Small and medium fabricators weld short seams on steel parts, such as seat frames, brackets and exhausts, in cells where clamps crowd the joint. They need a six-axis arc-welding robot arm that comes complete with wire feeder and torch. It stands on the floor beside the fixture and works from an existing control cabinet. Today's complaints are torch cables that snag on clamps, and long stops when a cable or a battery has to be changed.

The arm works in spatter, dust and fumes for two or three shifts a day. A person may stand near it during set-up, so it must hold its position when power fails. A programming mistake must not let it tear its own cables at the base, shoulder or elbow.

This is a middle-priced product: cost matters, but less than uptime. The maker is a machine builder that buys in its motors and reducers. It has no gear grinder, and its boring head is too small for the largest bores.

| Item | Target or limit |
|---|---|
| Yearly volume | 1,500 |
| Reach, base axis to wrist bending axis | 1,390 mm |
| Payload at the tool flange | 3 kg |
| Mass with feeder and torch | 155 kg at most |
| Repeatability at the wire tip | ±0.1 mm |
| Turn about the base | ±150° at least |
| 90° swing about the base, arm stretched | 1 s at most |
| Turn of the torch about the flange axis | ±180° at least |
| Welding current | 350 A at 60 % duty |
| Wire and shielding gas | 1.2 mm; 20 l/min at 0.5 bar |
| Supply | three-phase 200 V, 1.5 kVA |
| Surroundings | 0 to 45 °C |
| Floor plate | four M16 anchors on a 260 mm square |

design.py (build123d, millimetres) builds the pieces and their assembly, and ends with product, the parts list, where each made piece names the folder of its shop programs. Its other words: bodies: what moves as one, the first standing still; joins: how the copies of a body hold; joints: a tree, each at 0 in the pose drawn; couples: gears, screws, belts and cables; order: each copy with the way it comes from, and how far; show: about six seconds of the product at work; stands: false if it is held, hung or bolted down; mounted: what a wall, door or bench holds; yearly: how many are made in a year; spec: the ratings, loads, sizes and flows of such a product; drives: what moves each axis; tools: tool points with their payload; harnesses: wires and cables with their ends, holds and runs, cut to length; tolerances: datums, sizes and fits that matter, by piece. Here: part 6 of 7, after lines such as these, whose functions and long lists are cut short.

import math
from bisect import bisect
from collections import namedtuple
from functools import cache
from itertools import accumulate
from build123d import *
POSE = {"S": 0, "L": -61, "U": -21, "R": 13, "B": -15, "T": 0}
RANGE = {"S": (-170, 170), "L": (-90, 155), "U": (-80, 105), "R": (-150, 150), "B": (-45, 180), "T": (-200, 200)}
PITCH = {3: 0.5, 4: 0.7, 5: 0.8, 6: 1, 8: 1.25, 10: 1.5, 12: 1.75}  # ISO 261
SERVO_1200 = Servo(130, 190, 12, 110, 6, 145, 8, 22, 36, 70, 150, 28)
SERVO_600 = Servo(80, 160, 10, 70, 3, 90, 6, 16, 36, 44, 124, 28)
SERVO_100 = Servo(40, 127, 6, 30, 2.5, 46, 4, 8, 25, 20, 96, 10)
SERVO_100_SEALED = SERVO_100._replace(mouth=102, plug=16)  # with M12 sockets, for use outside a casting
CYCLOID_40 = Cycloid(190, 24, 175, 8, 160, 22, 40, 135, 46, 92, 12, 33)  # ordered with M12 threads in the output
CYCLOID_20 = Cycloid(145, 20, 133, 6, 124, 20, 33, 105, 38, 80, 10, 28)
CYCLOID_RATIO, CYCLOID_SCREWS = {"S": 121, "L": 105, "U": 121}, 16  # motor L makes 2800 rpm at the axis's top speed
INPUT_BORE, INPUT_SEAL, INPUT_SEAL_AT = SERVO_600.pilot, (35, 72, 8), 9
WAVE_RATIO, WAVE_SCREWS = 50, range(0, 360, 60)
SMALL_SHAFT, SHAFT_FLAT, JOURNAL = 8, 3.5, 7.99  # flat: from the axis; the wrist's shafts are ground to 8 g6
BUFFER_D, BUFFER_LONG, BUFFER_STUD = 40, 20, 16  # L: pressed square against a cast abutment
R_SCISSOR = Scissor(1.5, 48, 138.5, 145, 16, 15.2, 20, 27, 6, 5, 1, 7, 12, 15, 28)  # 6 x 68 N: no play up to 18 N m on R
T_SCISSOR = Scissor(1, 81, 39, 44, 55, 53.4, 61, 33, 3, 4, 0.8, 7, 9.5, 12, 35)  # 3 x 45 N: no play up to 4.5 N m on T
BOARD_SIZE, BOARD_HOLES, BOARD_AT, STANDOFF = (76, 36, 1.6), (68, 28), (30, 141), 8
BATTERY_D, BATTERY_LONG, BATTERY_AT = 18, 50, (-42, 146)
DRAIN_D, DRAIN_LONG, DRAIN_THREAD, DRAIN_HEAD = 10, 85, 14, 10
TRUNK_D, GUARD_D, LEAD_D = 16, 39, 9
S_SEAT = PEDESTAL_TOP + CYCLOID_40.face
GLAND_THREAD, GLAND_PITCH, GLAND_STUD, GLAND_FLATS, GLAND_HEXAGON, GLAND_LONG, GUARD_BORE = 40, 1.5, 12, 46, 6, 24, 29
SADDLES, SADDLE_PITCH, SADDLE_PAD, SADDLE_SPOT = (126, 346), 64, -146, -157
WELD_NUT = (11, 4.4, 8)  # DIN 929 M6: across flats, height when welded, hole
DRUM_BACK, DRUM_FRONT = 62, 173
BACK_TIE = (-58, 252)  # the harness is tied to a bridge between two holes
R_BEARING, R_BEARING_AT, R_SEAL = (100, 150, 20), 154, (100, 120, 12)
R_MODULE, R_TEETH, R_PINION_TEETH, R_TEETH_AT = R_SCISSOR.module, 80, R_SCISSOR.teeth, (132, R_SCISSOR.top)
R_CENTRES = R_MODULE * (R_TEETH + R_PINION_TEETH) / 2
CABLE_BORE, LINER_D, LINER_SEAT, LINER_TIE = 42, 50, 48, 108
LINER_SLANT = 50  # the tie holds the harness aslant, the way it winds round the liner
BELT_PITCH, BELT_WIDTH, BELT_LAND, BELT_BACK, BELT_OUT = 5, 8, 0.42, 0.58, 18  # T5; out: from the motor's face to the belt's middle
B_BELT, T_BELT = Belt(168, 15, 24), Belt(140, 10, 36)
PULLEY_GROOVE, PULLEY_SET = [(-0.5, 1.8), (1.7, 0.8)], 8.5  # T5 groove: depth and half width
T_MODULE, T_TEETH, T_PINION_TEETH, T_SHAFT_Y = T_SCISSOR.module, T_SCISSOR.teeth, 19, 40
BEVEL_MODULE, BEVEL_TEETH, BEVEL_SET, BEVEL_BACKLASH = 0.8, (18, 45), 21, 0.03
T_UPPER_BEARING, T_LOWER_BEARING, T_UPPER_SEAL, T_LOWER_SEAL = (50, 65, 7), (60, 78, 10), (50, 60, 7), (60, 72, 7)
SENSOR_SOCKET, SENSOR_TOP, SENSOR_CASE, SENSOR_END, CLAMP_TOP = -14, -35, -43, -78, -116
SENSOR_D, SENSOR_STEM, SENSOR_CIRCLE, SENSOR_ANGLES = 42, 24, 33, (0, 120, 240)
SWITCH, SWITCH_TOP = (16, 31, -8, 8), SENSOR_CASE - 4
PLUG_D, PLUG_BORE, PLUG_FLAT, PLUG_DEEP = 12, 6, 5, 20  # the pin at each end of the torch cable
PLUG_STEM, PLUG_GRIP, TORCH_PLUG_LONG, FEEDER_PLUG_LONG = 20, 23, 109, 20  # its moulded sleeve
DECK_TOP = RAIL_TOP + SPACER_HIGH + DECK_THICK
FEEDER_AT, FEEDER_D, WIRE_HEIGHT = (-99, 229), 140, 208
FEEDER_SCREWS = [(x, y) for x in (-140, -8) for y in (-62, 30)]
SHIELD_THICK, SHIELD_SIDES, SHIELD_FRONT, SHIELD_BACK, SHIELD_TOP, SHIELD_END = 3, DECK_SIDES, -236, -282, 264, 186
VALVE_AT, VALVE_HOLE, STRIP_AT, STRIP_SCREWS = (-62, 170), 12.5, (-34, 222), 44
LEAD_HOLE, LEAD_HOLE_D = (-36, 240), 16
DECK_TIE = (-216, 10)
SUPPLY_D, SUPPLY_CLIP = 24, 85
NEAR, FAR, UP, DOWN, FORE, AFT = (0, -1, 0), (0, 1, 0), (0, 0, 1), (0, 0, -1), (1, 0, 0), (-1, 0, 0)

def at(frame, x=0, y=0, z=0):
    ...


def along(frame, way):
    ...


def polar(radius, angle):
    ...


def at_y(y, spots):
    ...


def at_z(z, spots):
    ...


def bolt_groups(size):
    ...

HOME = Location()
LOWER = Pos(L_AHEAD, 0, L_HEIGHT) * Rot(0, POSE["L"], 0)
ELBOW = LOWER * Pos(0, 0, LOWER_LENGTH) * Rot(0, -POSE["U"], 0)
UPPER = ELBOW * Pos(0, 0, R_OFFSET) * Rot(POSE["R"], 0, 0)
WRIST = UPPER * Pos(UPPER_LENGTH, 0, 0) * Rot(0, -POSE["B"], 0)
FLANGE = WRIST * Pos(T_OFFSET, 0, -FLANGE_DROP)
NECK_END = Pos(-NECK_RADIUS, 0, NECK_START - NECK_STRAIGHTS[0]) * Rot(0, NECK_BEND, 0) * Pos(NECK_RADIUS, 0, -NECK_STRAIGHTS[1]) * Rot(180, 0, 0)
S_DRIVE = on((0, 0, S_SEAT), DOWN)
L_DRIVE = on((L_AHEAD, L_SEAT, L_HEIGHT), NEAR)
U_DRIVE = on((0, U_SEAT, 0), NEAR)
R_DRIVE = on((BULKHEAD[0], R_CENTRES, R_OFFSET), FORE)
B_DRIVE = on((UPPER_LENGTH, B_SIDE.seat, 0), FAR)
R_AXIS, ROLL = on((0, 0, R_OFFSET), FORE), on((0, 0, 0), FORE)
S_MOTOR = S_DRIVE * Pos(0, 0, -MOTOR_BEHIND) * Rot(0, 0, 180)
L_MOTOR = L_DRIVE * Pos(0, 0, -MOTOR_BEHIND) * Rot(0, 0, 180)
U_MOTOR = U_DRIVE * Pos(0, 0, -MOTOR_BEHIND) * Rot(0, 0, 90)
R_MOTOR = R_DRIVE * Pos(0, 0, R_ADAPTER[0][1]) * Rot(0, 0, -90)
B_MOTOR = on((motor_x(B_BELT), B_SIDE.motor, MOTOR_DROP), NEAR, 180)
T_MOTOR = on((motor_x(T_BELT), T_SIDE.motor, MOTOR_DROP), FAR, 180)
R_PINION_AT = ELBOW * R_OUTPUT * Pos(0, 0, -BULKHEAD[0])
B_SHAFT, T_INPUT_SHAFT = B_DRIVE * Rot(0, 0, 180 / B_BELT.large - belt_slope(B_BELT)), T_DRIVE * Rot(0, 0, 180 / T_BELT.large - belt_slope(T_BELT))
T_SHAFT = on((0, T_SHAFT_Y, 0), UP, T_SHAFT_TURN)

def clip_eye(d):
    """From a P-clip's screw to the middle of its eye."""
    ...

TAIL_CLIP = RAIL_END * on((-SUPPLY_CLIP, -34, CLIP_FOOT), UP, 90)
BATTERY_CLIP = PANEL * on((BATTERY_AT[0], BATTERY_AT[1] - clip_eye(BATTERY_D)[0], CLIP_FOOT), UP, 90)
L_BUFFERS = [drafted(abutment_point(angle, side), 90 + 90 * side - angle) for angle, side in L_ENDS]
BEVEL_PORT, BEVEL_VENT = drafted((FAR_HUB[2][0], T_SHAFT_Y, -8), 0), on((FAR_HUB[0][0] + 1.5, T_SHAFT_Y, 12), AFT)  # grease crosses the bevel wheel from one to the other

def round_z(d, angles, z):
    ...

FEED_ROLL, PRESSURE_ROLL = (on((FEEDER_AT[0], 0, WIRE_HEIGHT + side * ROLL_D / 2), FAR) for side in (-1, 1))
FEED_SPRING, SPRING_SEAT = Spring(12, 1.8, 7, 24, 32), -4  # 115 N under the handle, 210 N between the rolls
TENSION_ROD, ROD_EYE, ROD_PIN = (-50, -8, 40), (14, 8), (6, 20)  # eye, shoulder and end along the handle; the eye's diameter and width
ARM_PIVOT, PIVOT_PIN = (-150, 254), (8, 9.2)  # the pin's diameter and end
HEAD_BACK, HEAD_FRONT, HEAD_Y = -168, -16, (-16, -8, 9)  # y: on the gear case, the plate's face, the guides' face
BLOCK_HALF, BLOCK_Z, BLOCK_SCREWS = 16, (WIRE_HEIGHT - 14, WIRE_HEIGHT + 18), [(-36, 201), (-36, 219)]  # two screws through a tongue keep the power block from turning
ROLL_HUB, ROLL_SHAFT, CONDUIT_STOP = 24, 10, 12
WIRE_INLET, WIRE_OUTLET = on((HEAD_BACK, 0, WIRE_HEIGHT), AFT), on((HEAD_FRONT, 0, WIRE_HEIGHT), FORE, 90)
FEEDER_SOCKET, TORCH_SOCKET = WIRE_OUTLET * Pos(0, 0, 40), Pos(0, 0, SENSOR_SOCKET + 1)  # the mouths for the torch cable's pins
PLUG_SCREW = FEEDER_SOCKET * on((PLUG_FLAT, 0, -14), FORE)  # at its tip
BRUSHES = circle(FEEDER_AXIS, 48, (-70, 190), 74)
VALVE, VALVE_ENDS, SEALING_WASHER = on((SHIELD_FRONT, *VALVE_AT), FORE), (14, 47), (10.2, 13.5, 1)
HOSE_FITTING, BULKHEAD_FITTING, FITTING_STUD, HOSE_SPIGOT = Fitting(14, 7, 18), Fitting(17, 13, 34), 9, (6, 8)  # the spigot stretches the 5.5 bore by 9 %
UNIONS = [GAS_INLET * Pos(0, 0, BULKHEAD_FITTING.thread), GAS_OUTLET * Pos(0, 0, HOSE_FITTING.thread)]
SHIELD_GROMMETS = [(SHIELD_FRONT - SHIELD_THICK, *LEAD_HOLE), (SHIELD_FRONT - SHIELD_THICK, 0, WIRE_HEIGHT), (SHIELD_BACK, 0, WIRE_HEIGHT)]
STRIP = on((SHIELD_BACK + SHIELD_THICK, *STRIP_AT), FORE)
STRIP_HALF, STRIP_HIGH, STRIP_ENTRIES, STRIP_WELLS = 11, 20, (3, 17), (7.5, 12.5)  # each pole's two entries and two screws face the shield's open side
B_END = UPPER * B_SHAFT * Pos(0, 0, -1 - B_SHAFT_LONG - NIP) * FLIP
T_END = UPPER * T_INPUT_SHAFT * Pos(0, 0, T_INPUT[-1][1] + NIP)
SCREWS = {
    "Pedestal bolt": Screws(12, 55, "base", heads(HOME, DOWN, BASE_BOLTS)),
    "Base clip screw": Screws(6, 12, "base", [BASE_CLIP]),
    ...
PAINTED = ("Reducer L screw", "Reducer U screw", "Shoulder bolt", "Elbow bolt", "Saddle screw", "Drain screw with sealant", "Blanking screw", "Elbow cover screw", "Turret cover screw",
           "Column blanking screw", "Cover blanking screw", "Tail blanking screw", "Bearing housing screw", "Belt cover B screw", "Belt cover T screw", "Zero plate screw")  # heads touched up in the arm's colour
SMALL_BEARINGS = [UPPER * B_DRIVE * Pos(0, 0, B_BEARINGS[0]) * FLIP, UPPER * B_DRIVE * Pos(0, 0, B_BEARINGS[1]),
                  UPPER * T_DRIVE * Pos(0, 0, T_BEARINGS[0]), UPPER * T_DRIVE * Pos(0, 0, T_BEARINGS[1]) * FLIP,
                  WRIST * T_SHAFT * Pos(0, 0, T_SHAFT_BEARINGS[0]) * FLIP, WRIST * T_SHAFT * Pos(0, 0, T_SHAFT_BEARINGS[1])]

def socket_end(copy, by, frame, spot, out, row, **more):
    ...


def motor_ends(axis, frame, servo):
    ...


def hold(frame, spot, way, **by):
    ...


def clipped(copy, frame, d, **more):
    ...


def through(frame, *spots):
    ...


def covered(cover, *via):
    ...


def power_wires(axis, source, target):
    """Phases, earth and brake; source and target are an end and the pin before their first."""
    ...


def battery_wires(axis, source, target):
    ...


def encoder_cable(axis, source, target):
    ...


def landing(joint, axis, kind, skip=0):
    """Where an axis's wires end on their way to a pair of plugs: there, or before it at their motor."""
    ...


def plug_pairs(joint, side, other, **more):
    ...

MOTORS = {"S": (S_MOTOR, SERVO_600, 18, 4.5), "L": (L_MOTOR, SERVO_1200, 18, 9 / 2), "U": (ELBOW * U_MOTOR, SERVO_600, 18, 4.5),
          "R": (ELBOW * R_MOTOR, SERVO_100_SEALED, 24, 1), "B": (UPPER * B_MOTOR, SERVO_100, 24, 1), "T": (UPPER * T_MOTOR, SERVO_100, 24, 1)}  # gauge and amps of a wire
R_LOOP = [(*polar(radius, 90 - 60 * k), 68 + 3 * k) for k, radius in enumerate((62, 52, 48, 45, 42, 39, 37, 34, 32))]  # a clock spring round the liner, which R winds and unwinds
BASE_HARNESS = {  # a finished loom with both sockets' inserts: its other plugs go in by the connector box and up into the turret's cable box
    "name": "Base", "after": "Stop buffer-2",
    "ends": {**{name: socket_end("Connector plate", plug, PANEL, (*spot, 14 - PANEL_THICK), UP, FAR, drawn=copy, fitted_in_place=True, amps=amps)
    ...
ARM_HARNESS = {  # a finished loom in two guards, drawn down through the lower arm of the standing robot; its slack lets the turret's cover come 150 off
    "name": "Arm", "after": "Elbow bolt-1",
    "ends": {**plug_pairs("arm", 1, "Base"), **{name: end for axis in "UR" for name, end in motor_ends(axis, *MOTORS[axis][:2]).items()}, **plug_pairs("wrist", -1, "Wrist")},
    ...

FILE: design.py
WRIST_HARNESS = {  # motors B and T are plugged outside the arm; the slack of their leads goes in ahead of them
    "name": "Wrist", "after": "Twist pulley screw with thread lock-1",
    "ends": {**plug_pairs("wrist", 1, "Arm"), **{name: {**end, "fitted_in_place": True, "keyed": "the axis's label on plug and motor"} for axis in "BT" for name, end in motor_ends(axis, *MOTORS[axis][:2]).items()}},
    "holds": {"back": hold(ELBOW, (DRUM_BACK + 5, *BACK_TIE), (0, 1, 1), tie="Back cover-1", after="Back cover-1"),
              "liner": hold(UPPER, (LINER_TIE, 0, -30), (*polar(1, -LINER_SLANT), 0), tie="Cable liner-1"), "root": hold(UPPER, (208, 0, -32), FORE)},
    "runs": [covered("braid", "wrist power", 75, "back"), covered("braid", "wrist encoder", 62, "back"),
             covered("braid", "back", 460, *through(ELBOW * R_AXIS, *R_LOOP), "liner"),
             covered("braid", "liner", 112, "root"),
             *[covered("ties", "root", long, *through(UPPER, (226, -14, z + 6), (226, -38, z), (238, -48, z), (245, -30, z), (245, 0, z)), end) for long, z, end in ((160, -41, "B power"), (165, -55, "B encoder"))],
             *[covered("ties", "root", long, *through(UPPER, (232, -6, -52), (252, 4, -72), (292, 10, -72), (306, 36, -62), (318, 52, z), (325, 30, z)), end) for long, z, end in ((240, -41, "T power"), (240, -55, "T encoder"))]],
    "wires": [wire for axis in "BT" for wire in power_wires(axis, landing("wrist", axis, "power"), (f"{axis} power", 0))
              + battery_wires(axis, landing("wrist", axis, "encoder", 5), (f"{axis} encoder", 5))],
    "cables": [encoder_cable(axis, landing("wrist", axis, "encoder"), (f"{axis} encoder", 0)) for axis in "BT"]}
BATTERY_LEAD = {
    "name": "Battery lead", "after": "Battery clip screw-1",
    "ends": {"cell": socket_end("Battery", "lead", BATTERY_CLIP * Pos(clip_eye(BATTERY_D)), (0, -BATTERY_LONG / 2, 0), NEAR, FORE, pitch=2), "board": {"board": "Battery board-1", "ref": "J1"}},
    "runs": [["cell", 40, "board"]],
    "wires": [["CELL1", "cell.1", "board.1", "AWG26 red", 0.001], ["GND", "cell.2", "board.2", "AWG26 black", 0.001]]}
POLES = [("FEED+", "red", 3.5), ("FEED-", "red", 3.5), ("GAS+", "black", 0.2), ("GAS-", "black", 0.2)]
FEEDER_LEADS = {
    "name": "Feeder leads", "after": "Shield screw-1",
    "ends": {"strip": socket_end("Terminal strip", "screw", ELBOW * STRIP, (-STRIP_HALF, 7, STRIP_ENTRIES[1]), AFT, NEAR, pitch=7),
             "plus": socket_end("Feeder", "lead", ELBOW * Pos(BRUSHES[0]), (10, 8, 0), FORE, UP), "minus": socket_end("Feeder", "lead", ELBOW * Pos(BRUSHES[1]), (0, 8, 10), UP, FORE),
             "valve": socket_end("Gas valve coil", "lead", ELBOW * VALVE, (0, 50, 29), FAR, FORE, pitch=3)},
    "holds": {"shield": hold(ELBOW, (SHIELD_FRONT + 10, *LEAD_HOLE), FORE), "motor": hold(ELBOW, (-165, -58, 258), FORE)},
    "runs": [["strip", 95, *through(ELBOW, (-258, -70, 234), (-248, -58, 242)), "shield"], ["shield", 42, "valve"], ["shield", 72, "motor"], ["motor", 64, "minus"],
             ["motor", 172, *through(ELBOW, (-100, -62, 266), (-64, -62, 244), (-60, -64, 210)), "plus"]],
    "wires": [[net, f"strip.{k + 1}", end, f"AWG{18 if amps > 1 else 22} {colour}", amps] for k, ((net, colour, amps), end) in enumerate(zip(POLES, ("plus.1", "minus.1", "valve.1", "valve.2")))]}
GAS_HOSE = {
    "name": "Gas hose",
    "ends": {"valve": socket_end("Hose fitting", "fitting", ELBOW * UNIONS[1], (0, 0, HOSE_SPIGOT[1]), UP, FORE),
             "block": socket_end("Feeder power block", "fitting", ELBOW, (4, -16, WIRE_HEIGHT - 4), NEAR, FORE)},
    "runs": [["valve", 216, *through(ELBOW, (-90, -64, 164), (-30, -64, 172)), "block"]],
    "cables": [{"kind": "PU hose 8x5.5 black", "d": 8, "from": "valve", "to": "block"}]}
WELD_AMPS, WELD_STRANDS = 270, 18  # continuous; 350 at 60 % duty
SUPPLY = {
    "name": "Supply",
    "ends": {"source": {"by": "open", "body": "elbow", "at": at(ELBOW * TAIL_CLIP * Pos(clip_eye(SUPPLY_D)), 0, 70, -14), "out": along(ELBOW * TAIL_CLIP, (0, -0.9, 0.436))},
             "block": socket_end("Feeder power block", "screw", ELBOW, (4, 16, WIRE_HEIGHT - 4), FAR, FORE),
             "valve": socket_end("Bulkhead fitting", "fitting", ELBOW * UNIONS[0], (0, 0, HOSE_SPIGOT[1]), UP, FORE),
             "strip": socket_end("Terminal strip", "screw", ELBOW * STRIP, (-STRIP_HALF, 7, STRIP_ENTRIES[0]), AFT, NEAR, pitch=7)},
    "holds": {"clip": clipped("Supply clip-1", ELBOW * TAIL_CLIP, SUPPLY_D), "deck": hold(ELBOW, (*DECK_TIE, DECK_TOP + 6), FORE, tie="Feeder deck-1")},
    "runs": [covered("sleeve", "source", 73, "clip"), ["clip", 132, "valve"], covered("sleeve", "clip", 215, *through(ELBOW, (-284, -28, 158), (-272, -52, 188), (-274, -70, 212)), "strip"),
             ["clip", 152, *through(ELBOW, (-275, 2, 143)), "deck"], ["deck", 280, *through(ELBOW, (-150, 26, 164), (-60, 62, 190), (-14, 58, 202)), "block"]],
    "wires": [["WELD", "source.5", "block.1", "70 mm2 silicone flex black", WELD_AMPS],
              ["SHOCK+", "source.6", "block.2", "AWG24 PTFE brown", 0.02], ["SHOCK-", "source.7", "block.3", "AWG24 PTFE white", 0.02],
              *[[net, f"source.{k + 1}", f"strip.{k + 1}", "AWG18 flex black", amps] for k, (net, _, amps) in enumerate(POLES)]],
    "cables": [{"kind": "PU hose 8x5.5 green", "d": 8, "from": "source", "to": "valve"}]}
WIRE_CONDUIT = {  # comes from the wire drum, through both legs of the shield
    "name": "Wire conduit",
    "ends": {"drum": {"by": "open", "body": "elbow", "at": at(ELBOW, -384, 0, WIRE_HEIGHT - 14), "out": along(ELBOW, (0.96, 0, 0.28))},
             "inlet": socket_end("Wire inlet", "fitting", ELBOW * WIRE_INLET, (0, 0, CONDUIT_STOP), UP, FORE)},
    "runs": [["drum", 205, *through(ELBOW, *SHIELD_GROMMETS[:0:-1]), "inlet"]],
    "cables": [{"kind": "PE hose 10x4 black, insulating wire conduit", "d": 10, "from": "drum", "to": "inlet"}]}
TORCH_CABLE = {
    "name": "Torch cable", "after": "Cable clamp screw-1",
    "ends": {"feeder": socket_end("Feeder plug", "mould", ELBOW * FEEDER_SOCKET, (0, 0, FEEDER_PLUG_LONG), UP, FORE, pitch=1),
             "torch": socket_end("Torch plug", "mould", FLANGE * TORCH_SOCKET, (0, 0, TORCH_PLUG_LONG), UP, FORE, pitch=1)},
    "runs": [covered("spiral", "feeder", 712, *through(UPPER, (90, 0, 4), (210, 0, 2), (290, 0, 16), (353, 0, 41), (416, 0, 61), (480, 0, 68), (540, 0, 57), (600, -3, 24)),
                     *through(WRIST, (14, -4, -40)), "torch")],
    "wires": [*[["WELD", f"feeder.{k + 1}", f"torch.{k + 1}", "2.5 mm2 silicone flex black", WELD_AMPS / WELD_STRANDS] for k in range(WELD_STRANDS)],
              ["SHOCK+", "feeder.19", "torch.19", "AWG24 PTFE brown", 0.02], ["SHOCK-", "feeder.20", "torch.20", "AWG24 PTFE white", 0.02]],
    "cables": [{"kind": "PTFE hose 7x5 black, with a steel coil liner", "d": 7, "from": "feeder", "to": "torch"}]}  # the wire runs in the 3 mm liner, the gas in the 12.6 mm2 round it: 20 l/min at 0.1 bar
SENSOR_LEAD = {
    "name": "Sensor lead",
    "ends": {"switch": socket_end("Shock sensor", "lead", FLANGE, (27, 0, SENSOR_END + 1), DOWN, FAR),
             "body": socket_end("Shock sensor", "lead", FLANGE, (*polar((SENSOR_D + 1) / 2, 38), SWITCH_TOP), (0.85, 0.2, 0.49), FAR)},
    "runs": [{"via": ["switch", 238, *through(FLANGE, (26, 4, -94), (17, 18, -104), (-2, 26, -99), (-21, 17, -91), (-26, -2, -85), (-16, -21, -76), (2, -26, -66), (20, -21, -55),
                                              (34, -15, -42), (43, -3, -33), (40, 11, -34)), "body"], "dressed": True}],
    "cables": [{"kind": "2x0.25 grey cable", "d": 4.5, "from": "switch", "to": "body", "cores": [["SHOCK+", "1", "1", "brown", 0.02], ["SHOCK-", "2", "2", "white", 0.02]]}]}
HARNESSES = [BASE_HARNESS, ARM_HARNESS, WRIST_HARNESS, BATTERY_LEAD, FEEDER_LEADS, GAS_HOSE, SUPPLY, WIRE_CONDUIT, TORCH_CABLE, SENSOR_LEAD]


# ---- Pieces
GREY, BLUE, BEIGE = "#b4b5ba paint", "#6b80a0 paint", "#b0ac9c paint"
ALU_CAST, ALU, ALU_SHEET, ALLOY, SHEET = "aluminium A356", "aluminium 6061-T6", "aluminium 5052-H32", "alloy steel 42CrMo4", "mild steel S235"
# The foundry delivers the A356 links solution treated and aged to temper T6 (yield 165 MPa at least): the shop's own oven ages wrought alloys only
MADE = {
    "Base": ("cast iron", GREY), "Turret": (ALU_CAST, GREY), "Turret cover": (SHEET, GREY), "Lower arm": (ALU_CAST, GREY),
    "Elbow housing": (ALU_CAST, GREY), "Elbow cover": (ALU_CAST, GREY), "Upper arm": (ALU_CAST, GREY), "Belt cover B": (ALU_CAST, GREY),
    "Belt cover T": (ALU_CAST, GREY), "Wrist body": (ALU_CAST, GREY), "Ring cover": (ALU_CAST, GREY),
    "Roll bearing housing": (ALU, GREY), "Roll bearing retainer": ("steel C45", "blackened steel"), "Roll shaft": (ALLOY, "ground steel"),
    "Roll gear": (ALLOY, "steel"), "Roll pinion": (ALLOY, "steel"), "Roll motor adapter": (ALU, "anodised aluminium"), "Cable liner": ("PA6", "black plastic"),
    "Bend carrier": (ALU, "anodised aluminium"), "Twist carrier": ("steel C45", "blackened steel"), "Bend input shaft": (ALLOY, "steel"),
    "Twist input shaft": (ALLOY, "steel"), "Twist shaft": (ALLOY, "steel"), "Bend pulley": (ALU, "anodised aluminium"), "Twist pulley": (ALU, "anodised aluminium"),
    "Twist pinion": (ALLOY, "steel"), "Tool flange": (ALLOY, "blackened steel"),
    "Torch mount": ("phenolic laminate", "black plastic"), "Neck clamp": ("brass C360", "brass"), "Torch neck": ("copper", "copper"),
    "Tip holder": ("brass C360", "brass"), "Insulating washer": ("phenolic laminate", "black plastic"), "Nozzle": ("copper", "chrome"),
    "Connector plate": (SHEET, GREY), "Battery board": ("FR4", "green"), "Guard saddle": (ALU, "aluminium"), "Harness bracket": (SHEET, "zinc steel"),
    "Back cover": (ALU_SHEET, "black paint"), "Motor plate": (SHEET, "zinc steel"), "Gasket": ("rubber NBR", "black rubber"), "Zero plate": (SHEET, GREY),
    "Stop pad": ("rubber NBR", "black rubber"), "Feeder stand": (ALU, BLUE), "Feeder rail": (SHEET, BLUE), "Feeder deck": (ALU_SHEET, BEIGE),
    "Terminal shield": (SHEET, BEIGE), "Insulating spacer": ("phenolic laminate", "black plastic"), "Roll stop": (SHEET, "zinc steel"),
    "Lower back cover": (ALU_SHEET, "black paint"), "Stop post": ("steel C45", "blackened steel"), "Bearing spacer": ("steel C45", "steel"),
    "Roll scissor wheel": (ALLOY, "steel"), "Twist scissor wheel": (ALLOY, "steel"),
    "Roll scissor spring": ("spring steel", "steel"), "Twist scissor spring": ("spring steel", "steel"), "Feeder spring": ("spring steel", "steel"),
    "Clip plate": (SHEET, "zinc steel"), "Carrier shim": ("stainless steel 304", "stainless steel"), "Cable clamp": ("phenolic laminate", GREY),
    "Guard bracket": (SHEET, "zinc steel"),
}


def bought(name, finish, material, grams, threads=()):
    return {"bought": name, "finish": finish, "material": material, "grams": grams, **({"threads": list(threads)} if threads else {})}


def threads(d, spots, way, depth, male=False, pitch=None):
    """Threads that start at the spots and run along way."""
    return [{"male": male, "d": d, "pitch": pitch or PITCH[d], "from": spot, "to": [p + depth * w for p, w in zip(spot, way)]} for spot in spots]


def servo_pieces(axis, servo, rating, brake, grams):
    name = f"AC servo motor 200 V {rating}, {servo.side} mm flange, with {brake} N m 24 V holding brake and 17-bit absolute encoder"
    return {f"Motor {axis}": bought(name, "black paint", "aluminium", round(0.75 * grams)),
            f"Motor {axis} rotor": bought(name, "bright steel", "steel", round(0.25 * grams), threads(4 if servo.shaft == SMALL_SHAFT else 5, [(0, 0, servo.shaft_long)], DOWN, 14))}


def cycloid_pieces(axis, size, rating, grams):
    name = f"cycloidal reducer {rating}, {CYCLOID_RATIO[axis]} to 1, with angular-contact main bearings and input gear"
    return {f"Reducer {axis} case": bought(name, GREY, "alloy steel", round(0.4 * grams)),
            f"Reducer {axis} output": bought(name, "grey steel", "alloy steel", round(0.6 * grams), threads(size.bolt, round_z(size.bolt_circle, bolt_groups(size), size.face), DOWN, 24)),
            f"Reducer {axis} input gear": bought(name, "ground steel", "hardened steel", 230)}


def wave_pieces(axis):
    name = f"strain wave reducer, flat unit 17, {WAVE_RATIO} to 1, 16 N m, with crossed roller output bearing"
    return {f"Reducer {axis} housing": bought(name, "grey steel", "alloy steel", 230), f"Reducer {axis} flexspline": bought(name, "bright steel", "alloy steel", 110),
            f"Reducer {axis} wave generator": bought(name, "bright steel", "bearing steel", 60)}


def bearing_pieces(piece, name, grams):
    return {f"{piece} outer ring": bought(name, "ground steel", "bearing steel", round(0.6 * grams, 1)), f"{piece} inner ring": bought(name, "ground steel", "bearing steel", round(0.4 * grams, 1))}


def rubber(name, grams):
    return bought(name, "black rubber", "rubber NBR", grams)


def shaft_seal(size, grams):
    return rubber("rotary shaft seal {} x {} x {}, type A, nbr".format(*size), grams)


def p_clip(d, grams, screw=6):
    return bought(f"cushioned loop clip {d} mm, steel band with rubber, for M{screw}", "zinc steel", "zinc steel", grams)


FEEDER = "wire feeder 24 V 80 W, printed-armature gear motor, with insulating head and roll hub, for 0.8 to 1.2 mm wire"
PRESSURE_ARM = "wire feeder's pressure arm with its roll on a ball bearing"
SENSOR = "torch shock sensor with endlessly rotating cable socket, 350 A, switch 24 V normally closed"
TORCH_PLUG, FEEDER_PLUG = (f"torch cable's power pin 12 mm, 350 A, with gas seal, two signal contacts and moulded sleeve {long} long" for long in (TORCH_PLUG_LONG, FEEDER_PLUG_LONG))
GAS_VALVE = "gas solenoid valve 24 V 5 W, 2/2 normally closed, M10x1"
PIECES = {
    **{name: {"folder": name.lower().replace(" ", "_"), "material": material, "finish": finish} for name, (material, finish) in MADE.items()},
    **{name: {"bought": f"{row.kind} M{row.size}x{row.length}", **({"finish": GREY} if name in PAINTED else {})} for name, row in SCREWS.items()},
    **servo_pieces("S", SERVO_600, "600 W 1.9 N m (peak 5.7)", 3.2, 3600), **servo_pieces("L", SERVO_1200, "1200 W 5.7 N m (peak 17), 3000 rpm at most", 12.7, 10500),
    **servo_pieces("U", SERVO_600, "600 W 1.9 N m (peak 5.7)", 3.2, 3600),
    **servo_pieces("R", SERVO_100_SEALED, "100 W 0.32 N m (peak 0.95), IP67 with M12 sockets", 0.34, 800),
    **{name: piece for axis in "BT" for name, piece in servo_pieces(axis, SERVO_100, "100 W 0.32 N m (peak 0.95)", 0.34, 800).items()},

    **cycloid_pieces("S", CYCLOID_40, "RV-40E, 412 N m", 9300), **cycloid_pieces("L", CYCLOID_40, "RV-40E, 412 N m", 9300), **cycloid_pieces("U", CYCLOID_20, "RV-20E, 167 N m", 4700),
    **wave_pieces("R"), **wave_pieces("B"),
    **bearing_pieces("Roll bearing", "crossed roller bearing 100 x 150 x 20, split outer ring, 50.9 kN", 1450),
    **bearing_pieces("Shaft bearing", "flanged ball bearing F688-2RS, 8 x 16 x 5", 4.5),
    **bearing_pieces("Pivot bearing", "sealed thin section ball bearing 25 x 37 x 7, radial, 2.9 kN", 22),
    **bearing_pieces("Upper flange bearing", "thin section bearing 50 x 65 x 7, radial, 6.1 kN", 52),
    **bearing_pieces("Lower flange bearing", "thin section bearing 60 x 78 x 10, radial, 11.4 kN", 105),
    "Input seal": shaft_seal(INPUT_SEAL, 35), "Roll seal": shaft_seal(R_SEAL, 70),
    "Upper flange seal": shaft_seal(T_UPPER_SEAL, 10), "Lower flange seal": shaft_seal(T_LOWER_SEAL, 15), "End cap": rubber("sealing end cap 40 x 7, nbr on steel", 12),
    "Large case O-ring": rubber("O-ring 157 x 2, NBR", 2), "Large output O-ring": rubber("O-ring 125 x 2, NBR", 1.5),
    "Small case O-ring": rubber("O-ring 121 x 2, NBR", 1.5), "Small output O-ring": rubber("O-ring 95 x 2, NBR", 1.2),
    "Neck O-ring": bought("O-ring 14 x 1.5, FKM", "black rubber", "rubber FKM", 0.2), "Lead grommet": rubber("slit cable entry grommet 42 x 18 for two leads, 2 mm sheet", 5),
    "Back grommet": rubber("slit rubber grommet for a 16 mm hole, 2 mm sheet", 2), "Shield grommet": rubber("rubber grommet for a 16 mm hole, 3 mm sheet", 2),
    **{f"Belt {axis}": {**bought(f"timing belt T5, {BELT_WIDTH} wide, endless, {belt.teeth * BELT_PITCH} long, {belt.teeth} teeth", "black rubber", "rubber", 15), "flexible": True}
       for axis, belt in (("B", B_BELT), ("T", T_BELT))},
    **{f"Motor {axis} pulley": bought(f"timing pulley T5, {belt.small} teeth, {BELT_WIDTH} mm belt, bore 8", "aluminium", "aluminium", belt.small, threads(3, [(8, 0, PULLEY_SET)], AFT, 4))
       for axis, belt in (("B", B_BELT), ("T", T_BELT))},
    "Bevel pinion": bought("bevel gear module 0.8, 18 teeth, hardened and lapped", "blackened steel", "hardened steel", 8),
    "Bevel wheel": bought("bevel gear module 0.8, 45 teeth, hardened and lapped", "blackened steel", "hardened steel", 36),
    "Shaft washer": bought("large washer ISO 7093 M4", "zinc steel", "steel", 0.8), "Deck washer": bought("thick washer DIN 7349, 6.4 x 17 x 3", "zinc steel", "steel", 4.6),
    "Shoulder washer": bought("hardened washer ISO 7089 M12, 300 HV", GREY, "steel", 6.3), "Elbow washer": bought("hardened washer ISO 7092 M10, 300 HV", GREY, "steel", 2.1),
    "Earth washer": bought("serrated lock washer DIN 6798 A, M6", "zinc steel", "steel", 0.3), "Pulley ring": bought("shim ring 8 x 10.5 x 1", "bright steel", "steel", 0.3),
    "Roll circlip": {**bought("circlip DIN 471, 16 x 1", "blackened steel", "spring steel", 0.9), "flexible": True},
    "Twist circlip": {**bought("snap ring for a 55 mm shaft, light series, 1 thick", "blackened steel", "spring steel", 5.3), "flexible": True},
    "Roll scissor pin": {"bought": "ISO2338 5x10"}, "Twist scissor pin": {"bought": "ISO2338 4x8"}, "Roll pinion dowel": {"bought": "ISO2338 3x6"},
    "Index pin": {"bought": "ISO2338 2x6"}, "Bevel pin": bought("coiled spring pin ISO 8748, 2 x 12", "blackened steel", "spring steel", 0.25),
    "Shaft shim": bought("shim ring 8 x 10.5, set of 0.1 to 0.5 in steps of 0.05", "bright steel", "steel", 0.1), "Flange shim": bought("shim ring 60 x 65, set of 0.1 to 0.5", "bright steel", "steel", 1.1),
    "Shield nut": {"bought": "ISO4032 M4"}, "Dowel": {"bought": "ISO2338 4x10"},
    "Roll dowel": bought("coiled spring pin ISO 8748, 5 x 45", "blackened steel", "spring steel", 5.5), "Tension rod pin": {"bought": "ISO2338 6x20"}, "Bulkhead nut": {"bought": "ISO4035 M12x1", "finish": "brass"},
    "Wrist dowel": bought("coiled spring pin ISO 8748, 3 x 12", "blackened steel", "spring steel", 0.55),
    "Drain pipe with thread lock": bought("grease line extension 85 long, M10 male, M6 female, hexagon 14", "zinc steel", "zinc steel", 50,
                                          threads(DRAIN_D, [(0, 0, -DRAIN_LONG)], UP, DRAIN_THREAD, True) + threads(6, [(0, 0, DRAIN_HEAD)], DOWN, DRAIN_HEAD)),
    "Grease nipple": bought("grease nipple M6, DIN 71412 A, straight", "zinc steel", "zinc steel", 3.1, threads(6, [(0, 0, 0)], DOWN, 5.5, True)),
    "Stop buffer": bought("stop buffer 40 x 20, urethane 90 Shore A on a steel plate, stud M8 x 16", "black plastic", "TPU", 55, threads(8, [(0, 0, 0)], DOWN, BUFFER_STUD, True)),
    "Stop sleeve": bought("urethane bush 19.6 x 36 x 32, 90 Shore A", "black plastic", "TPU", 27),
    "Harness clip": p_clip(TRUNK_D, 14), "Battery clip": p_clip(BATTERY_D, 15, 4), "Lead clip": p_clip(LEAD_D, 9),
    "Supply clip": p_clip(SUPPLY_D, 18), "Weld nut": bought("hexagon weld nut DIN 929, M6", "zinc steel", "mild steel", 3, threads(6, [(0, 0, WELD_NUT[1])], DOWN, 5)),
    "Guard gland": bought("straight split gland M40x1.5 for a cable guard of 29 bore, polyamide", "black plastic", "PA6", 22,
                          threads(GLAND_THREAD, [(0, 0, 0)], DOWN, GLAND_STUD, True, GLAND_PITCH)),
    "Gland nut": bought("gland lock nut M40x1.5, polyamide", "black plastic", "PA6", 4, threads(GLAND_THREAD, [(0, 0, 0)], UP, GLAND_HEXAGON, pitch=GLAND_PITCH)),
    "Power socket": bought("heavy-duty bulkhead connector size 16 B, 40 crimp contacts and leading earth, 500 V 16 A, male", "grey paint", "aluminium", 210),
    "Encoder socket": bought("heavy-duty bulkhead connector size 10 B, 42 crimp contacts, 250 V 10 A, female", "grey paint", "aluminium", 160),
    "Standoff": bought("male-female hexagon standoff M3 x 8 + 4, 5.5 across flats, brass", "brass", "brass", 1.7,
                       threads(3, [(0, 0, 0)], DOWN, 4, True) + threads(3, [(0, 0, STANDOFF)], DOWN, 6)),
    "Battery": bought("encoder back-up battery, primary lithium 3.6 V, 18 x 50, with leads and fuse", "#5a3c96 plastic", "steel", 26),
    "Feeder": bought(FEEDER, "#4a4e58 paint", "aluminium", 3050, threads(6, at_z(DECK_TOP, FEEDER_SCREWS), UP, 11)),
    "Feeder head": bought(FEEDER, "black plastic", "PBT-GF30", 250,
                          threads(4, at_y(PIVOT_PIN[1], [ARM_PIVOT]), NEAR, 11) + threads(5, at_y(HEAD_Y[2], BLOCK_SCREWS), NEAR, 15) + threads(10, [at(WIRE_INLET)], FORE, 12, pitch=1)),
    "Feeder shaft": bought(FEEDER, "bright steel", "steel", 28), "Feed roll hub": bought(FEEDER, "black plastic", "PBT-GF30", 12), "Feed roll": bought(FEEDER, "bright steel", "hardened steel", 51),
    "Wire inlet": bought("wire inlet guide M10x1 with push-in coupling for 10 mm conduit, brass", "brass", "brass", 38, threads(10, [(0, 0, 0)], DOWN, 10, True, 1)),
    "Feeder pressure arm": bought(PRESSURE_ARM, "aluminium", "aluminium", 130), "Pressure roll": bought(PRESSURE_ARM, "bright steel", "hardened steel", 65),
    "Tension rod": bought("wire feeder's swing eye bolt M6 x 90 with 8 mm shank", "zinc steel", "steel", 31, threads(6, [(0, 0, TENSION_ROD[2])], DOWN, 36, True)),
    "Spring seat washer": bought("spherical washer DIN 6319 C, 6.4", "blackened steel", "hardened steel", 1),
    "Feeder handle": bought("wire feeder's pressure handle 23 x 62, tapped M6", "black plastic", "steel", 35, threads(6, [(0, 0, SPRING_SEAT + FEED_SPRING.fitted)], UP, 26)),
    "Feeder power block": bought("wire feeder's torch socket for a 12 mm pin, 350 A, brass, with gas port and two insulated signal contacts", "brass", "brass", 280,
                                 threads(6, [at(PLUG_SCREW, z=1)], UP, BLOCK_Z[1] - WIRE_HEIGHT - PLUG_FLAT - 1)),
    "Gas valve": bought(GAS_VALVE, "aluminium", "aluminium", 70, threads(10, [(0, 0, VALVE_ENDS[0])], UP, 10, pitch=1) + threads(10, [(0, 0, VALVE_ENDS[1])], DOWN, 10, pitch=1)),
    "Gas valve coil": bought(GAS_VALVE, "#3a3034 plastic", "copper", 80),
    **{name: bought(f"{kind} M10x1 for 8 x 5.5 hose, union thread M12x1, brass", "brass", "brass", grams,
                    threads(10, [(0, 0, 0)], DOWN, FITTING_STUD, True, 1) + threads(12, [(0, 0, size.hexagon)], UP, size.thread - size.hexagon, True, 1))
       for name, kind, size, grams in (("Hose fitting", "hose fitting", HOSE_FITTING, 25), ("Bulkhead fitting", "bulkhead hose fitting", BULKHEAD_FITTING, 50))},
    "Union nut": bought("union nut M12x1 for 8 x 5.5 hose, brass", "brass", "brass", 11, threads(12, [(0, 0, -6)], UP, 6, pitch=1)),
    "Sealing washer": bought("sealing washer DIN 7603 A, 10 x 13.5 x 1, soft copper", "copper", "copper", 0.5),
    "Terminal strip": bought("terminal strip with entries and screws on one face, 6 poles, 2.5 mm2, 250 V 15 A", "black plastic", "bakelite", 30, threads(4, [(0, side * STRIP_SCREWS / 2, 0) for side in (-1, 1)], UP, 7.5)),
    "Shock sensor": bought(SENSOR, "#8e8f8c paint", "aluminium", 330, threads(4, round_z(SENSOR_CIRCLE, SENSOR_ANGLES, SENSOR_CASE), DOWN, 10)),
    "Shock sensor head": bought(SENSOR, "chrome", "brass", 150), "Shock sensor boot": bought(SENSOR, "black rubber", "rubber", 10),
    "Shock sensor socket": bought(SENSOR, "brass", "brass", 40), "Shock sensor collar": bought(SENSOR, "copper", "copper", 63),
    "Torch plug": bought(TORCH_PLUG, "brass", "brass", 90), "Torch plug sleeve": bought(TORCH_PLUG, "black plastic", "PBT-GF30", 34),
    "Feeder plug": bought(FEEDER_PLUG, "brass", "brass", 28), "Feeder plug sleeve": bought(FEEDER_PLUG, "black plastic", "PBT-GF30", 9),
    "Neck liner": {**bought("torch liner, wound steel hose 3 x 1.5 for 1.2 mm wire", "bright steel", "steel", 12), "flexible": True},
    "Neck sleeve": bought("insulating sleeving 14 x 0.6, silicone on glass braid, 250 C", "black rubber", "silicone", 3),
    "Nozzle sleeve": bought("nozzle insulator for a 350 A torch, glass-bonded mica for 400 C, with brass threads M12x1 and M15x1", "#3c4452 plastic", "ceramic", 12,
                            threads(12, [(0, 0, 15)], UP, 16, pitch=1) + threads(15, [(0, 0, 44)], DOWN, 10, True, 1)),
    "Contact tip": bought("contact tip M6 for 1.2 mm wire", "copper", "copper", 11, threads(6, [(0, 0, 58)], DOWN, 7, True)),
}
PIECES["Torch neck"]["threads"] = threads(8, [at(NECK_END)], along(NECK_END, DOWN), 10, pitch=1)
PIECES["Tip holder"]["threads"] = threads(8, [(0, 0, -8)], UP, 6, True, 1) + threads(6, [(0, 0, 58)], DOWN, 9) + threads(12, [(0, 0, 29)], DOWN, 12, True, 1)
PIECES["Nozzle"]["threads"] = threads(15, [(0, 0, 34)], UP, 12, pitch=1)
COUNTS = {**{name: len(row.places) for name, row in SCREWS.items()}, "Standoff": 4, "Weld nut": 2, "Insulating spacer": 4, "Insulating washer": 4, "Shield nut": 3,
          "Shield grommet": 3, "Sealing washer": 2, "Union nut": 2, "Wrist dowel": 2,
          "Roll seal": 2, "Gasket": 2, "Motor plate": 2, "Stop buffer": 2, "Shoulder washer": 6, "Elbow washer": 6, "Deck washer": 4,
          **{f"{axis} scissor {part}": scissor.count for axis, scissor in (("Roll", R_SCISSOR), ("Twist", T_SCISSOR)) for part in ("spring", "pin")}}


def copies(names):
    """All copies of the pieces in a comma-separated list; a name with its number stands for that copy alone."""
    return [copy for name in names.split(", ") for copy in ([f"{name}-{k + 1}" for k in range(COUNTS.get(name, 1))] if name in PIECES else [name])]


# ---- Bodies, joints and drives
BODIES = {
    "base": "Base, Connector plate, Power socket, Encoder socket, Standoff, Battery board, Battery clip, Battery, Harness clip-1, Earth washer, Stop post-1, Stop sleeve-1, "
            "Reducer S output, Large output O-ring-1, Drain pipe with thread lock",
    "turret": "Turret, Turret cover, Harness clip-2, Clip plate, Guard gland, Gland nut, Lead clip, Stop buffer, Reducer S case, Reducer L case, Motor S, Motor L, Input seal-1, Input seal-2, "
              "Large case O-ring-1, Large case O-ring-2, Grease nipple-1, Grease nipple-2",
    "S rotor": "Motor S rotor, Reducer S input gear",
    "L rotor": "Motor L rotor, Reducer L input gear",
    "lower arm": "Lower arm, Guard saddle, Guard bracket, Weld nut, Shoulder washer, Elbow washer, Stop post-2, Stop sleeve-2, Reducer L output, Reducer U output, Large output O-ring-2, Small output O-ring",
    "elbow": "Elbow housing, Elbow cover, Harness bracket, Stop pad, Back cover, Back grommet, Reducer U case, Motor U, Input seal-3, Small case O-ring, Grease nipple-3, Grease nipple-5, "
             "Roll bearing housing, Roll bearing retainer, Roll bearing outer ring, Roll seal, Roll stop, Reducer R housing, Roll motor adapter, Motor R, Feeder stand, Feeder rail, "
             "Supply clip, Insulating spacer, Insulating washer, Feeder deck, Feeder, Feeder pressure arm, Feeder handle, Feeder power block, Terminal shield, Shield nut, "
             "Shield grommet, Terminal strip, Gas valve, Gas valve coil, Hose fitting, Lower back cover, Lead grommet, Deck washer, Tension rod, Feeder spring, Shaft washer-5, "
             "Feeder head, Wire inlet, Tension rod pin, Spring seat washer, Feeder plug, Feeder plug sleeve, Sealing washer, Bulkhead fitting, Bulkhead nut, Union nut",
    "U rotor": "Motor U rotor, Reducer U input gear",
    "R rotor": "Motor R rotor, Reducer R wave generator",
    "R pinion": "Roll pinion, Roll scissor wheel, Roll scissor spring, Roll scissor pin, Roll circlip, Roll pinion dowel, Reducer R flexspline",
    "feed roll": "Feeder shaft, Feed roll hub, Feed roll",
    "pressure roll": "Pressure roll",
    "upper arm": "Upper arm, Roll shaft, Roll gear, Roll dowel, Roll bearing inner ring, Cable liner, Gasket, Belt cover B, Belt cover T, Zero plate, Motor plate, Motor B, Motor T, Belt B, Belt T, "
                 "Bend carrier, Grease nipple-6, Twist carrier, Carrier shim, Reducer B housing, Pivot bearing inner ring, " + ", ".join(f"Shaft bearing outer ring-{k}" for k in (1, 2, 3, 4)),
    "B rotor": "Motor B rotor, Motor B pulley",
    "B input": "Bend input shaft, Bend pulley, Reducer B wave generator, Bearing spacer-1, Pulley ring-1, Shaft washer-1, Shaft bearing inner ring-1, Shaft bearing inner ring-2",
    "T rotor": "Motor T rotor, Motor T pulley",
    "T input": "Twist input shaft, Twist pulley, Bevel pinion, Bevel pin, Bearing spacer-2, Pulley ring-2, Shaft washer-2, Shaft bearing inner ring-3, Shaft bearing inner ring-4",
    "wrist": "Wrist body, Ring cover, End cap, Flange shim, Reducer B flexspline, Pivot bearing outer ring, Upper flange bearing outer ring, Lower flange bearing outer ring, "
             "Upper flange seal, Lower flange seal, Grease nipple-4, Grease nipple-7, Shaft bearing outer ring-5, Shaft bearing outer ring-6, "
             "Wrist dowel, Cable clamp, Torch plug, Torch plug sleeve, Shock sensor socket",
    "T shaft": "Twist shaft, Twist pinion, Bevel wheel, Shaft shim, Shaft washer-3, Shaft washer-4, Shaft bearing inner ring-5, Shaft bearing inner ring-6",
    "flange": "Tool flange, Upper flange bearing inner ring, Lower flange bearing inner ring, Dowel, Torch mount, Shock sensor, Shock sensor collar, Shock sensor head, Shock sensor boot, "
              "Twist scissor wheel, Twist scissor spring, Twist scissor pin, Twist circlip, Neck clamp, Torch neck, Index pin, Neck O-ring, Neck sleeve, Neck liner, Tip holder, Contact tip, Nozzle sleeve, Nozzle",
}
SCISSOR_GEARS = {"Roll": "Roll pinion", "Twist": "Tool flange"}
BEARING_SEATS = [("Roll bearing", 1, "Roll bearing housing", "Roll shaft"), ("Upper flange bearing", 1, "Wrist body", "Tool flange"),
                 ("Lower flange bearing", 1, "Ring cover", "Tool flange"), ("Pivot bearing", 1, "Wrist body"),
                 *[("Shaft bearing", k + 1, housing) for k, housing in enumerate(("Bend carrier", "Bend carrier", "Twist carrier", "Twist carrier", "Wrist body"))]]
# The bearings' "press" is a light transition fit, as thin rings bear no more: shoulders, flanges and clamps hold them along the axis
JOINS = [*[[f"{name} {ring} ring-{k}", f"{mate}-1", "press"] for name, k, *mates in BEARING_SEATS for ring, mate in zip(("outer", "inner"), mates)],
         *[[*copies(pair), "press"] for pair in ("Input seal-1, Turret", "Input seal-2, Turret", "Input seal-3, Elbow housing", "Roll seal-1, Elbow housing",
                                                 "Roll seal-2, Roll bearing housing", "Upper flange seal, Wrist body", "Lower flange seal, Ring cover", "End cap, Wrist body",
                                                 "Dowel, Tool flange", "Stop post-1, Base", "Stop post-2, Lower arm", "Stop sleeve-1, Stop post-1", "Stop sleeve-2, Stop post-2",
                                                 "Roll pinion dowel, Roll pinion", "Index pin, Torch neck", "Bevel pinion, Twist input shaft", "Bevel pin, Twist input shaft",
                                                 "Roll dowel, Roll shaft", "Wrist dowel-1, Wrist body", "Wrist dowel-2, Wrist body",
                                                 "Tension rod pin, Feeder head")],
         *[[pin, f"{gear}-1", "press"] for axis, gear in SCISSOR_GEARS.items() for pin in copies(f"{axis} scissor pin")],
         *[[f"{axis} circlip-1", f"{gear}-1", "snap"] for axis, gear in SCISSOR_GEARS.items()],
         *[[*copies(pair), "clamp"] for pair in ("Neck clamp, Shock sensor head", "Shock sensor head, Torch neck", "Battery clip, Battery", "Cable clamp, Torch plug sleeve")],
         *[[nut, "Guard bracket-1", "weld"] for nut in copies("Weld nut")],
         [*copies("Stop pad, Elbow housing"), "glue"]]


def hinge(name, parent, child, frame, way=UP):
    limits = {"range": [end - POSE[name] for end in RANGE[name]]} if name in RANGE else {}
    return {"name": name, "type": "hinge", "on": parent, "moves": child, "at": at(frame), "axis": along(frame, way), **limits}


def couple(follows, drive, ratio, between, **how):
    return {"follows": follows, "drive": drive, **({"ratio": ratio} if ratio else {}), "between": copies(between), **how}


def drive(axis, rated, peak, speed, **more):
    return {"joint": axis, "by": copies(f"Motor {axis}, Motor {axis} rotor"), "rated": rated, "peak": peak, "speed": speed, "brake": True, **more}


JOINTS = [
    hinge("S", "base", "turret", Pos(0, 0, S_SEAT)), hinge("L", "turret", "lower arm", L_DRIVE, DOWN), hinge("U", "lower arm", "elbow", ELBOW * U_DRIVE),
    hinge("R", "elbow", "upper arm", UPPER * Pos(R_BEARING_AT, 0, 0), FORE), hinge("B", "upper arm", "wrist", UPPER * B_DRIVE, DOWN), hinge("T", "wrist", "flange", FLANGE, DOWN),
    hinge("S rotor", "turret", "S rotor", S_MOTOR, DOWN), hinge("L rotor", "turret", "L rotor", L_MOTOR, DOWN), hinge("U rotor", "elbow", "U rotor", ELBOW * U_MOTOR),
    hinge("R pinion", "elbow", "R pinion", ELBOW * R_DRIVE), hinge("R rotor", "elbow", "R rotor", ELBOW * R_MOTOR),
    hinge("B input", "upper arm", "B input", UPPER * B_DRIVE, DOWN), hinge("B rotor", "upper arm", "B rotor", UPPER * B_MOTOR),
    hinge("T shaft", "wrist", "T shaft", WRIST * T_SHAFT, DOWN), hinge("T input", "wrist", "T input", T_END), hinge("T rotor", "upper arm", "T rotor", UPPER * T_MOTOR),
    hinge("wire feed", "elbow", "feed roll", ELBOW * FEED_ROLL), hinge("pressure roll", "elbow", "pressure roll", ELBOW * PRESSURE_ROLL)]
COUPLES = [
    *[couple(f"{axis} rotor", axis, sign * CYCLOID_RATIO[axis], f"Reducer {axis} input gear, Reducer {axis} output", unit=True) for axis, sign in (("S", -1), ("L", 1), ("U", -1))],
    couple("R pinion", "R", -R_TEETH / R_PINION_TEETH, "Roll pinion, Roll gear"),
    couple("R rotor", "R pinion", -WAVE_RATIO, "Reducer R wave generator, Reducer R flexspline", unit=True),
    couple("B input", "B", -WAVE_RATIO, "Reducer B wave generator, Reducer B flexspline", unit=True),
    couple("B rotor", "B input", None, "Motor B pulley, Bend pulley", belt="Belt B-1"),
    couple("T shaft", "T", -T_TEETH / T_PINION_TEETH, "Twist pinion, Tool flange"),
    couple("T input", "T shaft", -BEVEL_TEETH[1] / BEVEL_TEETH[0], "Bevel pinion, Bevel wheel"),
    couple("pressure roll", "wire feed", None, "Pressure roll, Feed roll", friction=True),
    couple("T rotor", "T input", None, "Motor T pulley, Twist pulley", belt="Belt T-1")]  # motor T also turns by 3.6 x B to keep the flange still
DRIVES = [drive("S", 185, 550, 150), drive("L", 412, 1029, 160), drive("U", 167, 412, 170), drive("R", 18, 52, 340), drive("B", 16, 34, 340),
          drive("T", 5, 12, 520, **{"with": "B"}), {"joint": "wire feed", "by": copies("Feeder, Feeder shaft"), "rated": 3, "peak": 6, "speed": 950}]


# ---- Order of assembly. The joint faces of the ring cover, the roll bearing housing and reducer R take liquid gasket, which is left out
def put(names, frame, way, travel):
    return {"put": copies(names), "from": along(frame, way), "travel": travel}


def lead(names, frame, *moves):
    return {"put": copies(names), "path": [along(frame, move) for move in moves]}


def first(names):
    return {"put": copies(names)}


def screw(name):
    return put(name, SCREWS[name].places[0], UP, SCREWS[name].length + 200)


def rings(name, k=1):
    return f"{name} outer ring-{k}, {name} inner ring-{k}"


def small_bearing(k):
    return put(rings("Shaft bearing", k), SMALL_BEARINGS[k - 1], DOWN, 80)


def group(name, *steps):
    return {"group": name, "steps": list(steps)}


def main_reducer(axis, frame, size, k=1):
    return [group(f"reducer {axis}", first(f"Reducer {axis} case, Reducer {axis} output"), put(f"{size} case O-ring-{k}", frame, DOWN, 40), put(f"{size} output O-ring-{k}", frame, UP, 10)),
            put(f"@reducer {axis}", frame, UP, 200), screw(f"Reducer {axis} screw")]


def main_motor(axis, frame, nipple):
    return [group(f"motor {axis}", first(f"Motor {axis}, Motor {axis} rotor"), put(f"Reducer {axis} input gear", frame, UP, 50), screw(f"Input gear {axis} screw with sealant")),
            put(f"Grease nipple-{nipple}", frame, DOWN, 200), screw(f"Vent {axis} screw with sealant"), put(f"@motor {axis}", frame, DOWN, 500), screw(f"Motor {axis} screw with sealant")]


def scissor_steps(axis, frame):
    """A comb through the wheel's windows holds the springs short; the gear's pins push it out as the wheel goes on."""
    return [put(f"{axis} {part}", frame, UP, 60) for part in ("scissor pin", "scissor spring", "scissor wheel", "circlip")]


def into_arm(names, z):
    """Saddle and bracket go in edgewise by the opening at the elbow, and are turned across on their pads."""
    return {"put": names, "path": [along(LOWER, move) for move in ((0, 2, 0), (0, 0, 450 - z), (0, -120, 0))], "turn": {"at": at(LOWER, 0, SADDLE_PAD, z), "axis": FAR, "angle": 90}}


def input_bearings(k, frame):
    return [small_bearing(2 * k - 1), put(f"Bearing spacer-{k}", frame, UP, 40), small_bearing(2 * k)]


def belt_drive(axis, frame, plate):
    return [group(f"motor {axis}", first(f"Motor {axis}, Motor {axis} rotor"), put(f"Motor plate-{plate}", frame, UP, 40), screw(f"Motor {axis} screw"),
                  put(f"Motor {axis} pulley", frame, UP, 40), screw(f"Pulley {axis} set screw with thread lock")),
            put(f"@motor {axis}", frame, UP, 200), {"put": [f"Belt {axis}-1"], "in_place": "wound"}, screw(f"Tension screw {axis}")]  # the endless belt is slipped on slack


ORDER = [
    first("Base"), put("Drain pipe with thread lock", HOME, NEAR, 100), screw("Drain S screw with sealant"), put("Stop post-1", HOME, UP, 60), put("Stop sleeve-1", HOME, UP, 60),
    group("turret", first("Turret"), put("Input seal-1", HOME, DOWN, 80), put("Input seal-2", HOME, NEAR, 120), *main_reducer("S", S_DRIVE, "Large")),
    put("@turret", HOME, UP, 120), screw("Pedestal bolt"), *main_motor("S", S_MOTOR, 1),
    *main_reducer("L", L_DRIVE, "Large", 2), *main_motor("L", L_MOTOR, 2), *[put(f"Stop buffer-{k + 1}", place, UP, 40) for k, place in enumerate(L_BUFFERS)],
    group("turret clip", first("Clip plate"), put("Harness clip-2", HOME, DOWN, 60), screw("Turret clip screw")),  # both clips come in by the connector box, on the Base harness
    lead("@turret clip", HOME, (0, 0, -60), (-220, 0, 0)), screw("Clip plate screw"), put("Harness clip-1", HOME, AFT, 220), screw("Base clip screw"),
    put("Lead clip", HOME, FAR, 40), screw("Lead clip screw"),
    group("lower arm", first("Lower arm"), put("Stop post-2", HOME, FAR, 60), put("Stop sleeve-2", HOME, FAR, 60), screw("Drain screw with sealant")),
    put("@lower arm", HOME, NEAR, 200), put("Shoulder washer", HOME, NEAR, 80), screw("Shoulder bolt"),
    group("elbow", first("Elbow housing"), put("Input seal-3", ELBOW, NEAR, 120), *main_reducer("U", ELBOW * U_DRIVE, "Small"), *main_motor("U", ELBOW * U_MOTOR, 3),
          screw("Blanking screw"), screw("Column blanking screw"), put("Stop pad", ELBOW, NEAR, 80), put("Grease nipple-5", ELBOW, FORE, 40), put("Roll seal-1", ELBOW, FORE, 80),
          put("Reducer R housing, Reducer R flexspline", ELBOW, AFT, 120),
          group("roll pinion", first("Roll pinion"), put("Roll pinion dowel", ELBOW, AFT, 20), *scissor_steps("Roll", R_PINION_AT)),
          lead("@roll pinion", ELBOW, (2.5, 0, 0), (0, -R_CENTRES, 0), (80, 0, 0)),  # onto the output's pilot and dowel
          screw("Roll pinion screw with thread lock"),
          group("motor R", first("Motor R, Motor R rotor"), put("Roll motor adapter", ELBOW, FORE, 40), screw("Motor R screw"),
                put("Reducer R wave generator", ELBOW, FORE, 30), screw("Wave generator R screw with thread lock")),
          put("@motor R", ELBOW, AFT, 300),
          *[lead(f"Reducer R screw with sealant-{k + 1}", ELBOW * R_DRIVE, (0, 0, -75), (*polar(60, angle), 0), (150, 0, 0)) if angle > 180 else
            put(f"Reducer R screw with sealant-{k + 1}", ELBOW, AFT, 235) for k, angle in enumerate(WAVE_SCREWS)],  # two come in ahead of the motor's sockets
          group("roll bearing", first("Roll bearing housing"), put(rings("Roll bearing"), ELBOW, AFT, 40), put("Roll bearing retainer", ELBOW, AFT, 20), screw("Retainer screw"),
                put("Roll shaft", ELBOW, FORE, 60), put("Roll seal-2", ELBOW, FORE, 30), put("Roll dowel", ELBOW, FORE, 60),
                put("Roll gear", ELBOW, AFT, 40), screw("Roll gear screw")),
          put("@roll bearing", ELBOW, FORE, 100), screw("Bearing housing screw"), screw("Vent R screw with sealant"),  # the vent is shut once the setting pin is drawn
          put("Harness bracket", ELBOW, NEAR, 30), screw("Harness bracket screw")),
    put("@elbow", HOME, FAR, 200), put("Elbow washer", HOME, NEAR, 80), screw("Elbow bolt"),
    into_arm(copies("Guard saddle"), SADDLES[0]), group("guard bracket", first("Guard bracket"), put("Weld nut", HOME, FAR, 60)),
    into_arm(["@guard bracket"], SADDLES[1]), screw("Saddle screw"),
    put("Upper arm", UPPER, FORE, 60), screw("Roll bolt"), screw("Roll dog screw with thread lock"), put("Roll stop", ELBOW, AFT, 100), screw("Roll stop screw"),
    put("Cable liner", UPPER, AFT, 400), screw("Liner screw with thread lock"),
    group("wrist", first("Wrist body"), small_bearing(5), put("Upper flange seal", WRIST, DOWN, 70), put("Grease nipple-4", WRIST, UP, 170),
          put("Grease nipple-7", WRIST * BEVEL_PORT, UP, 30), screw("Bevel vent screw with sealant"), put("Wrist dowel", WRIST, NEAR, 20),
          group("twist shaft", first("Twist shaft"), small_bearing(6), put("Twist pinion", WRIST, DOWN, 20), put("Shaft washer-4", WRIST, DOWN, 10), screw("Twist pinion screw with thread lock")),
          put("@twist shaft", WRIST, DOWN, 200), put("Shaft shim-1", WRIST, UP, 60), put("Bevel wheel", WRIST, UP, 60), put("Shaft washer-3", WRIST, UP, 50), screw("Bevel wheel screw with thread lock"),
          put(rings("Pivot bearing"), WRIST, FAR, 20),
          group("flange", first("Tool flange"), *scissor_steps("Twist", FLANGE), put(rings("Upper flange bearing"), WRIST, UP, 40),
                put("Dowel", WRIST, DOWN, 20), put("Flange shim", WRIST, UP, 30)),
          put("@flange", WRIST, DOWN, 80), put(rings("Lower flange bearing"), WRIST, DOWN, 40),  # the setting pin is drawn from below before this bearing covers it; a tube backs the flange's end through the cable bore
          group("ring cover", first("Ring cover"), put("Lower flange seal", WRIST, UP, 40)), put("@ring cover", WRIST, DOWN, 60), screw("Ring cover screw"),
          screw("Vent T screw with sealant")),
    put("@wrist", WRIST, DOWN, 140), put("Reducer B housing, Reducer B flexspline", UPPER, NEAR, 80), screw("Wrist screw with thread lock"),
    group("bend input", first("Bend carrier"), *input_bearings(1, B_END), put("Grease nipple-6", UPPER, NEAR, 20), screw("Vent B screw with sealant"), put("Bend input shaft", UPPER, NEAR, 50),
          put("Reducer B wave generator", UPPER, FAR, 30), screw("Wave generator B screw with thread lock")),
    put("@bend input", UPPER, NEAR, 60), screw("Reducer B screw"),
    put("Pulley ring-1", UPPER, NEAR, 40), put("Bend pulley", UPPER, NEAR, 40), put("Shaft washer-1", UPPER, NEAR, 20), screw("Bend pulley screw with thread lock"),
    group("twist input", first("Twist carrier"), *input_bearings(2, T_END),
          group("bevel pinion", first("Twist input shaft"), put("Bevel pinion", UPPER, NEAR, 20), put("Bevel pin", UPPER * T_INPUT_SHAFT, FORE, 20)), put("@bevel pinion", UPPER, NEAR, 50)),
    put("Carrier shim", UPPER, FAR, 40), put("@twist input", UPPER, FAR, 60), screw("Twist carrier screw"),
    put("End cap", WRIST, UP, 60),  # only when backlash and tooth bearing have been tried through its bore, and both shims are chosen
    put("Pulley ring-2", UPPER, FAR, 40), put("Twist pulley", UPPER, FAR, 40), put("Shaft washer-2", UPPER, FAR, 20), screw("Twist pulley screw with thread lock"),
    *belt_drive("T", UPPER * T_MOTOR, 2), *belt_drive("B", UPPER * B_MOTOR, 1), put("Zero plate", UPPER, NEAR, 50), screw("Zero plate screw"),
    group("connector plate", first("Connector plate"), put("Power socket, Encoder socket", HOME, AFT, 30), screw("Socket screw"), put("Standoff", HOME, FORE, 30),
          put("Battery board", HOME, FORE, 30), screw("Board screw"), group("battery", first("Battery clip"), put("Battery", HOME, NEAR, 50)),
          put("@battery", HOME, FORE, 30), screw("Battery clip screw")),
    put("Earth washer", HOME, AFT, 60), screw("Earth screw"), put("@connector plate", HOME, AFT, 60), screw("Connector plate screw"),
    lead("Lower back cover", ELBOW, (-22, 0, 0), (0, 0, -9), (0, 44, 0), (0, 60, -24), (0, 100, 0)), lead("Back cover", ELBOW, (-7, 0, 0), (0, 0, 230)), screw("Back cover screw"),
    put("Back grommet", ELBOW, AFT, 15), put("Lead grommet", ELBOW, AFT, 15),
    group("turret cover", first("Turret cover"), put("Guard gland", HOME, NEAR, 30), put("Gland nut", HOME, FAR, 30)),  # cover and nut are slipped over the loom, and the gland's halves shut round it
    put("@turret cover", HOME, NEAR, 100), screw("Turret cover screw"), put("Elbow cover", HOME, NEAR, 100), screw("Elbow cover screw"), screw("Cover blanking screw"),
    put("Gasket-1", UPPER, NEAR, 40), put("Belt cover B", UPPER, NEAR, 40), screw("Belt cover B screw"),
    put("Gasket-2", UPPER, FAR, 40), put("Belt cover T", UPPER, FAR, 40), screw("Belt cover T screw"),
    screw("Tail blanking screw"), group("feeder bracket", first("Feeder stand"), put("Feeder rail", ELBOW, UP, 40), screw("Rail screw with thread lock")),
    put("@feeder bracket", ELBOW, UP, 260), screw("Stand screw with thread lock"),
    put("Supply clip", ELBOW * TAIL_CLIP, UP, 40), screw("Supply clip screw"), put("Insulating spacer", ELBOW, UP, 220),
